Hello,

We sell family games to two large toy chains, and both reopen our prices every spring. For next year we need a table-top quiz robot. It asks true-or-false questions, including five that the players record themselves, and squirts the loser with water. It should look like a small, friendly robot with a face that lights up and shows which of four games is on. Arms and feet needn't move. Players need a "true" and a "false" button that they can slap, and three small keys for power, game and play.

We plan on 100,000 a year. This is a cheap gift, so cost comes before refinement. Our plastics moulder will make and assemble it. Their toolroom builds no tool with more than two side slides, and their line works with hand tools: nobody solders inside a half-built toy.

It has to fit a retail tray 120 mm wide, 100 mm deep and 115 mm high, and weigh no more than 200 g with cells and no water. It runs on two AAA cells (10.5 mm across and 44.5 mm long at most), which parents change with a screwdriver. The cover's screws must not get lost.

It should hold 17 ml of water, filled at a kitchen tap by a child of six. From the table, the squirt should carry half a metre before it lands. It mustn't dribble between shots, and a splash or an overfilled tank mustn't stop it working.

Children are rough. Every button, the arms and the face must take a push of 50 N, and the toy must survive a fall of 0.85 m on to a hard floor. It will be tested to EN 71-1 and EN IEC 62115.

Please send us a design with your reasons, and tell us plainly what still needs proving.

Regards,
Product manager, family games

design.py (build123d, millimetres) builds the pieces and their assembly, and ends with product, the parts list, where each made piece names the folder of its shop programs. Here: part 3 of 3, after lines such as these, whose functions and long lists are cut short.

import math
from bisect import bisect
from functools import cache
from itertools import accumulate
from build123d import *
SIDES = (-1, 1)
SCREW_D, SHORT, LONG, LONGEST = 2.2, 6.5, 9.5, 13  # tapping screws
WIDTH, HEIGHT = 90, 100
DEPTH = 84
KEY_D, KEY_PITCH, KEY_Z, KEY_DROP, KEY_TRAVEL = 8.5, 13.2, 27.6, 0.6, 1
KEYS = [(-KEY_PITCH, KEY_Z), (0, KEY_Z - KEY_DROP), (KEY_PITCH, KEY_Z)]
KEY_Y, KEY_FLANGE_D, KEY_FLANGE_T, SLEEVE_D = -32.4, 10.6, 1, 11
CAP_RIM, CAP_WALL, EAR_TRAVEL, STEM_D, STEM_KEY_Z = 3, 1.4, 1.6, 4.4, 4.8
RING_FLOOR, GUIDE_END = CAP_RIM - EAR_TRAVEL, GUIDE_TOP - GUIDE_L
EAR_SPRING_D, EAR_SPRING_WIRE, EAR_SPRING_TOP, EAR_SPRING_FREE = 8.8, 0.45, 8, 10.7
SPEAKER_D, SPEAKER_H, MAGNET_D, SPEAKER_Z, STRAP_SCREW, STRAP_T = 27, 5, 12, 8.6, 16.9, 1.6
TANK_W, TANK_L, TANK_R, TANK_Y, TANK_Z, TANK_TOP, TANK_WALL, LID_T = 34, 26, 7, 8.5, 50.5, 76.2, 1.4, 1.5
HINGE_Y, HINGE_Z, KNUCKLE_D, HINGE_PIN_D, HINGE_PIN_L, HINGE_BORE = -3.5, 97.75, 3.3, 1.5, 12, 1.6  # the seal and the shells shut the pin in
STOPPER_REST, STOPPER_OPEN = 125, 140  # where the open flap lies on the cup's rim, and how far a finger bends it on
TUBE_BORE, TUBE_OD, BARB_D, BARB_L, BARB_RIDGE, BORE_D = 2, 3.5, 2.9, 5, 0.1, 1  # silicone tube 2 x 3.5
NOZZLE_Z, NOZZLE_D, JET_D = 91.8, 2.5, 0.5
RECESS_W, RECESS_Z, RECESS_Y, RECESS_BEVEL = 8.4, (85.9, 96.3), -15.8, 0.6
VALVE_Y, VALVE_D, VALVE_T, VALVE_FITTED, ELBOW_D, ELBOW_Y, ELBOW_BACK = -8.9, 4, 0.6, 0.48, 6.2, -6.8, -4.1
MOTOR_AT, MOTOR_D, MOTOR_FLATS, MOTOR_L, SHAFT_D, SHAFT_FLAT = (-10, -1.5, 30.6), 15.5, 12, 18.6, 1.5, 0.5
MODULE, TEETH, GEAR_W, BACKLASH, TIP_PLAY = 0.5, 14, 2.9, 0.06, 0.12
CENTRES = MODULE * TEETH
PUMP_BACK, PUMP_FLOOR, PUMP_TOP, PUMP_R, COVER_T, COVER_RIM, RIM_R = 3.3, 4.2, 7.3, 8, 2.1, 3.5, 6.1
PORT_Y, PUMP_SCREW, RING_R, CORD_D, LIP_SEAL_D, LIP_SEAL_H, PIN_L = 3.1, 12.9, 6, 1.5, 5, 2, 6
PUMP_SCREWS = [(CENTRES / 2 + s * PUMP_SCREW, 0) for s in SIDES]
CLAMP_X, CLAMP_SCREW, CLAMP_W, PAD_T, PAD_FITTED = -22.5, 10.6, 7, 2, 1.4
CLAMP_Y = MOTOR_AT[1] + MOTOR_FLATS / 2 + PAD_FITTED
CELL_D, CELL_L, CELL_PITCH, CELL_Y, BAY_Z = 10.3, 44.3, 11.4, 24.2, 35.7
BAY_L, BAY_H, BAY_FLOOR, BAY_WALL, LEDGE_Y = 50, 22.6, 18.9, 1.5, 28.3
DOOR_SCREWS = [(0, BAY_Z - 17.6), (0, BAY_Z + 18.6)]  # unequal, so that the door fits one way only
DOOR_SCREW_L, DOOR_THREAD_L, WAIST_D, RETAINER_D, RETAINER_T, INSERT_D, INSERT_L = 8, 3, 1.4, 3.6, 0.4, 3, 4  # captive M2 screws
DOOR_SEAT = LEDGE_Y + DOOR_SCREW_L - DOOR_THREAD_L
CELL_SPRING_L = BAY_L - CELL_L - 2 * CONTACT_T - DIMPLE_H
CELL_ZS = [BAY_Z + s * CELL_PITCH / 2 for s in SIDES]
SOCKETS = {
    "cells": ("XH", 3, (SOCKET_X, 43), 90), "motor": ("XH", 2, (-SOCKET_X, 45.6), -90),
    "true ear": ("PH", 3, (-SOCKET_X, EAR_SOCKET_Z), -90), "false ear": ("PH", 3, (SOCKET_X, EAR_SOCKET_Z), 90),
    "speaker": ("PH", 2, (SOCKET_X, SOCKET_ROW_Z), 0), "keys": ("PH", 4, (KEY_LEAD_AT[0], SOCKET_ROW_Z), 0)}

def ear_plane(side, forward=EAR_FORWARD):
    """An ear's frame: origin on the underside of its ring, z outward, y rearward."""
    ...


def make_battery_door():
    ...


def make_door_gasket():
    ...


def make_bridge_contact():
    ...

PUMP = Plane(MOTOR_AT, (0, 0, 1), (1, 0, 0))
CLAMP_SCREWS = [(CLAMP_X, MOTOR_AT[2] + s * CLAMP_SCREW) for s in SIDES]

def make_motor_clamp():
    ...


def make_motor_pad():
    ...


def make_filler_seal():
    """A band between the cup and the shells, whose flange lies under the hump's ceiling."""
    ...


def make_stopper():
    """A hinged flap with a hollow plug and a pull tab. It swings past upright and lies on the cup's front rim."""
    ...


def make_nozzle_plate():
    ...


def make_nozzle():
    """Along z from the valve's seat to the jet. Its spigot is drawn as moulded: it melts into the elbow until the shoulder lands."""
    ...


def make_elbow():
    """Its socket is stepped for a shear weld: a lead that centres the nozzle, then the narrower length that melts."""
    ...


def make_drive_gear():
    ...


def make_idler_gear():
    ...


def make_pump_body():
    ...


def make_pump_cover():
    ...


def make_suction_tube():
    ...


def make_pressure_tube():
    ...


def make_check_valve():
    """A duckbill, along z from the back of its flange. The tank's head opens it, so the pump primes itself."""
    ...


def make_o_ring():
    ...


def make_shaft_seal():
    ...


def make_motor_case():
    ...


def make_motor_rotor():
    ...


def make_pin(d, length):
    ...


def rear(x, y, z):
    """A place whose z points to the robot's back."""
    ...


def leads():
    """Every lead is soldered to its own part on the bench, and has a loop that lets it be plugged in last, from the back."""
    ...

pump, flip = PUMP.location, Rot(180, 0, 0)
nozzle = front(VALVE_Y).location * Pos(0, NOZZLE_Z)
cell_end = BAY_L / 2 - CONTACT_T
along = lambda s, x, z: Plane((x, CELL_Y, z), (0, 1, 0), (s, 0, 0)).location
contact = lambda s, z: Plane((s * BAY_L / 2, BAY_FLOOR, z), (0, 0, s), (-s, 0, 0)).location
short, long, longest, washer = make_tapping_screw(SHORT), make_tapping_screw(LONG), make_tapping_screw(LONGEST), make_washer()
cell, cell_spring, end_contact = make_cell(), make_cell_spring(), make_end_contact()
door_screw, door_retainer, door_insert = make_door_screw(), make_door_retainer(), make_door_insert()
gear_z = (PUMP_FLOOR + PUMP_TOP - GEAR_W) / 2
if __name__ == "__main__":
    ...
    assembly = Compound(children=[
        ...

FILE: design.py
        Location() * make_filler_seal(),  # Filler seal-1
        Location() * make_stopper(),  # Stopper-1
        Pos(-HINGE_PIN_L / 2, HINGE_Y, HINGE_Z) * Rot(0, 90, 0) * make_pin(HINGE_PIN_D, HINGE_PIN_L),  # Hinge pin-1
        Location() * make_nozzle_plate(),  # Nozzle plate-1
        nozzle * make_nozzle(),  # Nozzle-1
        nozzle * Pos(0, 0, -VALVE_T) * make_check_valve(),  # Check valve-1
        Location() * make_elbow(),  # Elbow-1
        Location() * make_suction_tube(),  # Suction tube-1
        Location() * make_pressure_tube(),  # Pressure tube-1
        pump * make_motor_case(),  # Motor-1
        pump * make_motor_rotor(),  # Motor rotor-1
        pump * make_pump_body(),  # Pump body-1
        pump * Pos(0, 0, PUMP_BACK - LIP_SEAL_H) * make_shaft_seal(),  # Shaft seal-1
        pump * Pos(CENTRES, 0, PUMP_TOP + 1 - PIN_L) * make_pin(SHAFT_D, PIN_L),  # Idler pin-1
        pump * Pos(0, 0, gear_z) * make_drive_gear(),  # Drive gear-1
        pump * Pos(CENTRES, 0, gear_z) * Rot(0, 0, 180 / TEETH) * make_idler_gear(),  # Idler gear-1
        pump * Pos(0, 0, PUMP_TOP - 0.89 * CORD_D) * make_o_ring(),  # O-ring-1
        pump * Pos(0, 0, PUMP_TOP) * make_pump_cover(),  # Pump cover-1
        *[pump * Pos(*at, PUMP_TOP + COVER_T) * short for at in PUMP_SCREWS],  # Pump screw
        rear(CLAMP_X, CLAMP_Y - PAD_T, MOTOR_AT[2]) * make_motor_pad(),  # Motor pad-1
        rear(CLAMP_X, CLAMP_Y, MOTOR_AT[2]) * make_motor_clamp(),  # Motor clamp-1
        *[rear(x, CLAMP_Y + STRAP_T, z) * short for x, z in CLAMP_SCREWS],  # Clamp screw
        *[contact(1, z) * end_contact for z in CELL_ZS],  # End contact
        contact(-1, BAY_Z) * make_bridge_contact(),  # Bridge contact-1
        *[along(-s, s * cell_end, z) * cell_spring for s, z in zip(SIDES, CELL_ZS)],  # Cell spring
        *[along(-s, s * (cell_end - CELL_SPRING_L), z) * cell for s, z in zip(SIDES, CELL_ZS)],  # Cell
        rear(0, LEDGE_Y, BAY_Z) * make_door_gasket(),  # Door gasket-1
        Location() * make_battery_door(),  # Battery door-1
        *[rear(x, LEDGE_Y, z) * door_insert for x, z in DOOR_SCREWS],  # Door insert
        *[rear(x, DOOR_SEAT, z) * door_screw for x, z in DOOR_SCREWS],  # Door screw
        *[rear(x, LEDGE_Y + 0.05, z) * door_retainer for x, z in DOOR_SCREWS],  # Door retainer
    ])

    WHITE, RED, BLUE, BLACK, MILKY = "#f4f5f7 plastic", "#f4503a plastic", "#1470d0 plastic", "#08080a plastic", "#dcdcd6 plastic"
    made = {
        "Front shell": ("ABS", WHITE), "Rear shell": ("ABS", WHITE), "Battery door": ("ABS", WHITE), "Nozzle plate": ("ABS", WHITE),
        "Visor": ("PC", "#060608 clear plastic"), "Face mask": ("ABS", BLACK), "Diffuser": ("PS", "#14f060 plastic"), "Light baffle": ("ABS", BLACK), "Frame": ("ABS", "#9a9da2 plastic"),
        "Play button": ("ABS", RED), "Power button": ("ABS", RED), "Mode button": ("ABS", RED), "True cap": ("ABS", RED), "False cap": ("ABS", RED), "Ear ring": ("ABS", BLUE),
        "Arm": ("ABS", RED), "Base": ("ABS", RED), "Left foot": ("ABS", RED), "Right foot": ("ABS", RED), "Nozzle": ("acetal (POM)", RED),
        "Speaker clamp": ("ABS", "#9a9da2 plastic"), "Motor clamp": ("ABS", "#9a9da2 plastic"), "Tank": ("ABS", MILKY), "Tank lid": ("ABS", MILKY), "Filler cup": ("ABS", WHITE), "Elbow": ("acetal (POM)", MILKY),
        "Pump body": ("acetal (POM)", MILKY), "Pump cover": ("acetal (POM)", MILKY), "Drive gear": ("acetal (POM)", WHITE), "Idler gear": ("acetal (POM)", WHITE),
        "Key mat": ("silicone", "grey rubber"), "Ear dome": ("silicone", "grey rubber"), "Microphone boot": ("silicone", "black rubber"), "Filler seal": ("silicone", "white rubber"),
        "Stopper": ("silicone", "white rubber"), "Door gasket": ("foam", "grey rubber"), "Motor pad": ("foam", "black rubber"),
        "Main board": ("FR4", "green plastic"), "Key board": ("FR4", "green plastic"), "Ear board": ("FR4", "green plastic"),
        "End contact": ("brass C260", "nickel"), "Bridge contact": ("brass C260", "nickel"),
        "Ear spring": ("stainless steel 304", "stainless steel"), "Cell spring": ("spring steel", "nickel")}
    MOTOR, HOSE = "DC motor 030, 3 V 1 W, 8000 rpm, stall 0.9 A", {"bought": "silicone tube 2 x 3.5", "material": "silicone", "finish": "white rubber", "flexible": True, "tube": TUBE_OD}
    connectors = {"cells": "Cell", "motor": "Motor", "true ear": "Ear", "false ear": "Ear", "speaker": "Speaker", "keys": "Key"}
    bought = {
        **{f"{name} screw": {"bought": f"TAPPING {SCREW_D}x{SHORT}"} for name in ("Frame", "Key", "Cap", "Ear", "Speaker", "Pump", "Clamp", "Tank")},
        **{f"{name} screw": {"bought": f"TAPPING {SCREW_D}x{LONG}"} for name in ("Board", "Foot")},
        "Shell screw": {"bought": f"TAPPING {SCREW_D}x{LONGEST}"},
        "Door screw": {"bought": "captive pan head screw M2 x 8, waisted", "material": "cold-heading steel C10C", "finish": "zinc steel",
                       "threads": [{"male": True, "d": 2, "pitch": 0.4, "from": [0, 0, DOOR_THREAD_L - DOOR_SCREW_L], "to": [0, 0, -DOOR_SCREW_L]}]},
        "Door retainer": {"bought": "push-on retaining washer for M2 captive screws", "material": "PA6", "finish": MILKY, "flexible": True},
        "Door insert": {"bought": "INSERT M2x4"}, "Cap washer": {"bought": "ISO7089 M2.5"}, "Cell": {"bought": "CELL AAA"},
        **{name: {"bought": f"ISO2338 {d}x{length}", "material": "stainless steel 304", "finish": "stainless steel"} for name, d, length in (("Idler pin", SHAFT_D, PIN_L), ("Hinge pin", HINGE_PIN_D, HINGE_PIN_L))},
        "Motor": {"bought": MOTOR, "finish": "zinc steel", "grams": 10.5}, "Motor rotor": {"bought": MOTOR, "material": "stainless steel 420", "finish": "stainless steel", "grams": 0.35},  # the armature's mass is counted with the case
        "Speaker": {"bought": "speaker 27 mm 8 ohm 0.5 W, plastic cone", "finish": "black plastic", "grams": 4.5},
        "Microphone": {"bought": "electret microphone 6 x 2.7 with pins", "finish": "aluminium", "grams": 0.3},
        "Membrane": {"bought": "self-adhesive waterproof acoustic membrane 7.6 x 4.8, polyester", "material": "PET", "finish": BLACK, "flexible": True},
        **{f"{connectors[name]} {half}": {"bought": f"JST {series} {half}, {poles} poles, {3 if series == 'XH' else 2} A", "material": "PA6", "finish": finish}
           for name, (series, poles, _, _) in SOCKETS.items() for half, finish in (("socket", MILKY), ("plug", WHITE))},
        "Suction tube": HOSE, "Pressure tube": HOSE,
        "Check valve": {"bought": "duckbill valve 4 mm, opens at 1 mbar", "material": "silicone", "finish": "red rubber"},
        "Strainer": {"bought": "strainer 6 mm, 0.3 mm mesh in an ABS rim", "material": "ABS", "finish": WHITE},
        "O-ring": {"bought": "O-ring 15 x 1.5 NBR, 50 Shore A", "material": "rubber NBR", "finish": "black rubber"},
        "Shaft seal": {"bought": "lip seal 1.5 x 5 x 2 NBR", "material": "rubber NBR", "finish": "black rubber"}}

    BACK, FRONT, UP, DOWN, RIGHT, LEFT = [0, 1, 0], [0, -1, 0], [0, 0, 1], [0, 0, -1], [1, 0, 0], [-1, 0, 0]
    copies = lambda name, *numbers: [f"{name}-{n}" for n in numbers]
    put = lambda what, way=None, travel=30: {"put": what if isinstance(what, list) else [what], **({"from": list(way), "travel": travel} if way else {})}
    key_names, caps = ("play", "power", "mode"), ("True cap-1", "False cap-1")
    ear_names = ("true", "false")
    plugged = [[f"{what} {half}-{2 if name == 'false ear' else 1}" for half in ("plug", "socket")] for name, what in connectors.items()]

    def ear_steps(n):
        out = ear_plane(SIDES[n - 1]).z_dir
        return {"group": f"ear {n}", "steps": [
            put(f"Ear ring-{n}"), put(f"Ear spring-{n}", out), put(caps[n - 1], out),
            *(put(what, -out) for what in (f"Cap washer-{n}", f"Cap screw-{n}", f"Ear dome-{n}", f"Ear board-{n}", copies("Ear screw", 2 * n - 1, 2 * n)))]}

    product = {
        "name": "Quiz game toy robot",
        "yearly": 100000,
        "pieces": {**{name: {"folder": name.lower().replace(" ", "_"), "material": material, "finish": finish} for name, (material, finish) in made.items()}, **bought},
        "bodies": {
            "frame": ["Front shell-1"],
            **{f"{name} key": [caps[k], f"Cap washer-{k + 1}", f"Cap screw-{k + 1}"] for k, name in enumerate(ear_names)},
            **{f"{name} key": [f"{name.title()} button-1"] for name in key_names},
            "stopper": ["Stopper-1"], "pump shaft": ["Motor rotor-1", "Drive gear-1"], "idler": ["Idler gear-1"]},
        "joins": [
            ["Visor-1", "Front shell-1", "glue"],  # a sealing bead in the rebate
            ["Nozzle plate-1", "Front shell-1", "glue"], ["Speaker-1", "Base-1", "glue"],
            *([name, "Rear shell-1", "press"] for name in copies("Door insert", 1, 2)),  # pressed in hot
            *([f"Door retainer-{n}", f"Door screw-{n}", "press"] for n in (1, 2)),  # pushed over the thread, which then keeps it on the waist
            ["Door gasket-1", "Rear shell-1", "glue"], ["Membrane-1", "Visor-1", "glue"],  # self-adhesive
            ["Tank lid-1", "Tank-1", "weld"], ["Filler cup-1", "Tank lid-1", "weld"], ["Strainer-1", "Tank-1", "weld"], ["Elbow-1", "Nozzle-1", "weld"],  # ultrasonic
            ["Filler seal-1", "Filler cup-1", "press"],
            ["Nozzle-1", "Nozzle plate-1", "press"],  # the fit only keeps drips out: it is shut in between the frame's seat and the filler cup's stop
            ["Suction tube-1", "Tank-1", "press"], ["Suction tube-1", "Pump cover-1", "press"], ["Pressure tube-1", "Pump cover-1", "press"], ["Pressure tube-1", "Elbow-1", "press"],
            # These fits only centre: the frame's stops, the motor's boss and the cover shut the pieces in, and a flat drives the gear.
            ["Pump body-1", "Motor-1", "press"], ["Shaft seal-1", "Pump body-1", "press"], ["Idler pin-1", "Pump body-1", "press"], ["Drive gear-1", "Motor rotor-1", "press"],
            ["Microphone-1", "Main board-1", "solder"], ["Motor pad-1", "Motor clamp-1", "glue"],  # self-adhesive
            *([b, "Main board-1", "solder"] for _, b in plugged), *([a, b, "press"] for a, b in plugged),  # a plug holds by its contacts and friction lock
            *([name, "Rear shell-1", "glue"] for name in ("End contact-1", "End contact-2", "Bridge contact-1")),  # the barbs hold them while it sets, and it seals the tails' slots
            ["Cell spring-1", "Bridge contact-1", "solder"], ["Cell spring-2", "End contact-2", "solder"]],

        "joints": [
            *({"name": f"{name} ear", "type": "slide", "on": "frame", "moves": f"{name} key", "at": ear_plane(s).origin, "axis": -ear_plane(s).z_dir, "range": [0, EAR_TRAVEL]} for name, s in zip(ear_names, SIDES)),
            *({"name": name, "type": "slide", "on": "frame", "moves": f"{name} key", "at": [x, KEY_Y, z], "axis": BACK, "range": [0, KEY_TRAVEL]} for name, (x, z) in zip(key_names, KEYS)),
            {"name": "stopper", "type": "hinge", "on": "frame", "moves": "stopper", "at": [0, HINGE_Y, HINGE_Z], "axis": RIGHT, "range": [0, STOPPER_OPEN], "holds_by": ["Stopper-1", "Filler cup-1"]},
            {"name": "pump", "type": "hinge", "on": "frame", "moves": "pump shaft", "at": MOTOR_AT, "axis": LEFT},  # forward, the teeth part at the tank's port
            {"name": "idler", "type": "hinge", "on": "frame", "moves": "idler", "at": PUMP.from_local_coords((CENTRES, 0, PUMP_FLOOR)), "axis": LEFT}],
        "stops": [
            *({"joint": f"{name} ear", "at": at, "between": [what, f"Ear ring-{k + 1}"]} for k, name in enumerate(ear_names) for at, what in ((0, f"Cap washer-{k + 1}"), (EAR_TRAVEL, caps[k]))),
            *({"joint": name, "at": at, "between": [f"{name.title()} button-1", what]} for name in key_names for at, what in ((0, "Front shell-1"), (KEY_TRAVEL, "Key board-1"))),
            *({"joint": "stopper", "at": at, "between": ["Stopper-1", "Filler cup-1"]} for at in (0, STOPPER_OPEN))],
        "couples": [{"follows": "idler", "drive": "pump", "ratio": -1, "between": ["Idler gear-1", "Drive gear-1"]}],
        "springs": [{"copy": f"Ear spring-{k + 1}", "from": ["frame", ear_plane(s).from_local_coords((0, 0, RING_FLOOR))], "to": [f"{ear_names[k]} key", ear_plane(s).from_local_coords((0, 0, EAR_SPRING_TOP))]} for k, s in enumerate(SIDES)],
        "bends": [*(["Key mat-1", f"{name.title()} button-1"] for name in key_names), *([f"Ear dome-{n}", f"Cap screw-{n}"] for n in (1, 2))],
        "drives": [{"joint": "pump", "by": ["Motor-1", "Motor rotor-1"], "rated": 0.0007, "peak": 0.0016, "speed": 48000, "brake": False}],
        "tools": [{"on": "Nozzle-1", "at": [0, RECESS_Y - 0.6, NOZZLE_Z], "payload_kg": 0.017}],  # the payload is the water, which lies in the tank
        # Rail VCC: 3 V (1.8 when spent) from two AAA cells in series, through J1 (3 A) and the resettable fuse F1; 0.7 A in a shot, 1.3 A with a stalled motor, sound and all lamps.
        # Rail +3V3: 3.3 V, 90 mA, from the step-up converter U3, for controller, flash, microphone and lamps. It works down to 0.9 V;
        # cells of 1 V each and 0.9 ohm in all still give it 1.4 V as the motor starts.
        # Pump motor: on VCC, low-side switch Q1 (5 A) with flyback diode D15, red and black pair from J2 (3 A). It has no brake or encoder; U1 times the shot:
        # 0.9 ml a second at 0.2 bar, 9000 rpm and 0.45 mN m, which leaves the nozzle at 4.6 m/s and carries 0.6 m.
        # Speaker: bridge Q3 to Q6 (4 A) on VCC, which U1 pulses push-pull, 0.3 W and no direct current, red and black pair from J5. Microphone: pins in the main board, stage Q2, to U1's converter.
        # Ear keys: blue and white pairs from J3 and J4 to inputs of U1. Front keys: four wires from J6; the power key wakes U1 or puts it to sleep, which leaves motor, speaker and lamps off.
        # Lamps: 14 green LEDs of 2.75 V on the main board, about 5 mA each over the cells' whole life, from outputs of U1.
        "cables": leads(),
        # Motor, speaker, switch boards and the rear shell's contacts get their leads on the bench; each plug is a step of its own.
        # The end contacts go in with their wires on, and the cells' plug gets its housing once these are through the bay's floor
        "order": [
            {"group": "tank", "steps": [
                put("Tank-1"), put("Strainer-1", UP, 40), *(put(what, UP) for what in ("Tank lid-1", "Filler cup-1", "Stopper-1")), put("Hinge pin-1", RIGHT), put("Filler seal-1", UP)]},
            {"group": "nozzle", "steps": [put("Elbow-1"), put("Check valve-1", FRONT), put("Nozzle-1", FRONT)]},
            {"group": "pump", "steps": [
                put("Pump body-1"), put("Shaft seal-1", LEFT), put(["Motor-1", "Motor rotor-1"], LEFT),
                *(put(what, RIGHT) for what in ("Idler pin-1", "Drive gear-1", "Idler gear-1", "O-ring-1", "Pump cover-1", copies("Pump screw", 1, 2)))]},
            {"group": "board", "steps": [put("Main board-1"), put([b for _, b in plugged], BACK), put("Microphone-1", FRONT), put("Microphone boot-1", FRONT)]},
            {"group": "clamp", "steps": [put("Motor clamp-1"), put("Motor pad-1", FRONT)]},
            # Each tube is pushed on to spigots that already stand fast
            {"group": "chassis", "steps": [
                put("Light baffle-1"),
                *(put(what, BACK, 50) for what in ("@board", "Frame-1", copies("Board screw", 1, 2, 3), "@pump", "@clamp", copies("Clamp screw", 1, 2), "Motor plug-1",
                                                   "@nozzle", "Pressure tube-1", "@tank", copies("Tank screw", 1, 2), "Suction tube-1"))]},
            {"group": "keys", "steps": [put("Key board-1"), put("Key mat-1", FRONT)]},
            ear_steps(1), ear_steps(2),
            {"group": "base", "steps": [put("Base-1"), *(put(what, UP) for what in ("Speaker-1", "Speaker clamp-1", copies("Speaker screw", 1, 2)))]},
            {"group": "bridge", "steps": [put("Bridge contact-1"), put("Cell spring-1", RIGHT)]},
            {"group": "minus", "steps": [put("End contact-2"), put("Cell spring-2", LEFT)]},
            {"group": "back", "steps": [put("Rear shell-1"), *(put(what, BACK) for what in (copies("Door insert", 1, 2), "End contact-1", "@minus", "@bridge", "Door gasket-1"))]},
            {"group": "door", "steps": [put("Battery door-1"), put(copies("Door screw", 1, 2), BACK), put(copies("Door retainer", 1, 2), FRONT)]},
            put("Front shell-1"),
            *(put(what, BACK, 60) for what in ("Visor-1", "Membrane-1", "Nozzle plate-1", "Face mask-1", "Diffuser-1", [f"{name.title()} button-1" for name in key_names], "@keys", copies("Key screw", 1, 2, 3, 4),
                                               "@chassis", copies("Frame screw", 1, 2, 3, 4), "Key plug-1", "@base", "Speaker plug-1")),
            *(put(f"@ear {k + 1}", ear_plane(s).y_dir, 45) for k, s in enumerate(SIDES)), put(copies("Ear plug", 1, 2), BACK),
            put("Arm-1", LEFT), put("Arm-2", RIGHT), put("Cell plug-1", BACK), put("@back", BACK), put(copies("Shell screw", 1, 2, 3, 4), BACK, 60),
            put(["Left foot-1", "Right foot-1"], DOWN), put(copies("Foot screw", 1, 2, 3, 4), DOWN),
            put(copies("Cell", 1, 2), BACK), put("@door", BACK)],
        "show": [
            {"move": {"stopper": STOPPER_REST}, "seconds": 0.6}, {"move": {"stopper": 0}, "seconds": 0.6},
            {"move": {"power": KEY_TRAVEL}, "seconds": 0.3}, {"light": True, "seconds": 0.3}, {"move": {"power": 0}, "seconds": 0.2},
            *({"move": {name: to}, "seconds": 0.25} for name in ("mode", "play") for to in (KEY_TRAVEL, 0)),
            *({"move": {f"{name} ear": to}, "seconds": 0.4} for name in ear_names for to in (EAR_TRAVEL, 0)),
            {"move": {"pump": 1440}, "seconds": 1.5, "steady": True}],
        "spec": {
            "size": [104, DEPTH + 1, HEIGHT],
            "grams": 175,
            "volts": 3, "watts": 2.5,
            "loads": [
                *({"joint": name, "newtons": 50} for name in ("true ear", "false ear", *key_names)),
                {"on": "Arm-2", "newtons": 50, "way": BACK, "at": [48, -7, 40]}, {"on": "Visor-1", "newtons": 50, "way": BACK, "at": [0, -41, 50]}],
            "flows": [{"of": "water", "bar": 0.2, "in": [0, TANK_Y, TANK_Z + 10], "out": [0, RECESS_Y + 1.6, NOZZLE_Z], "bore": JET_D}]}}
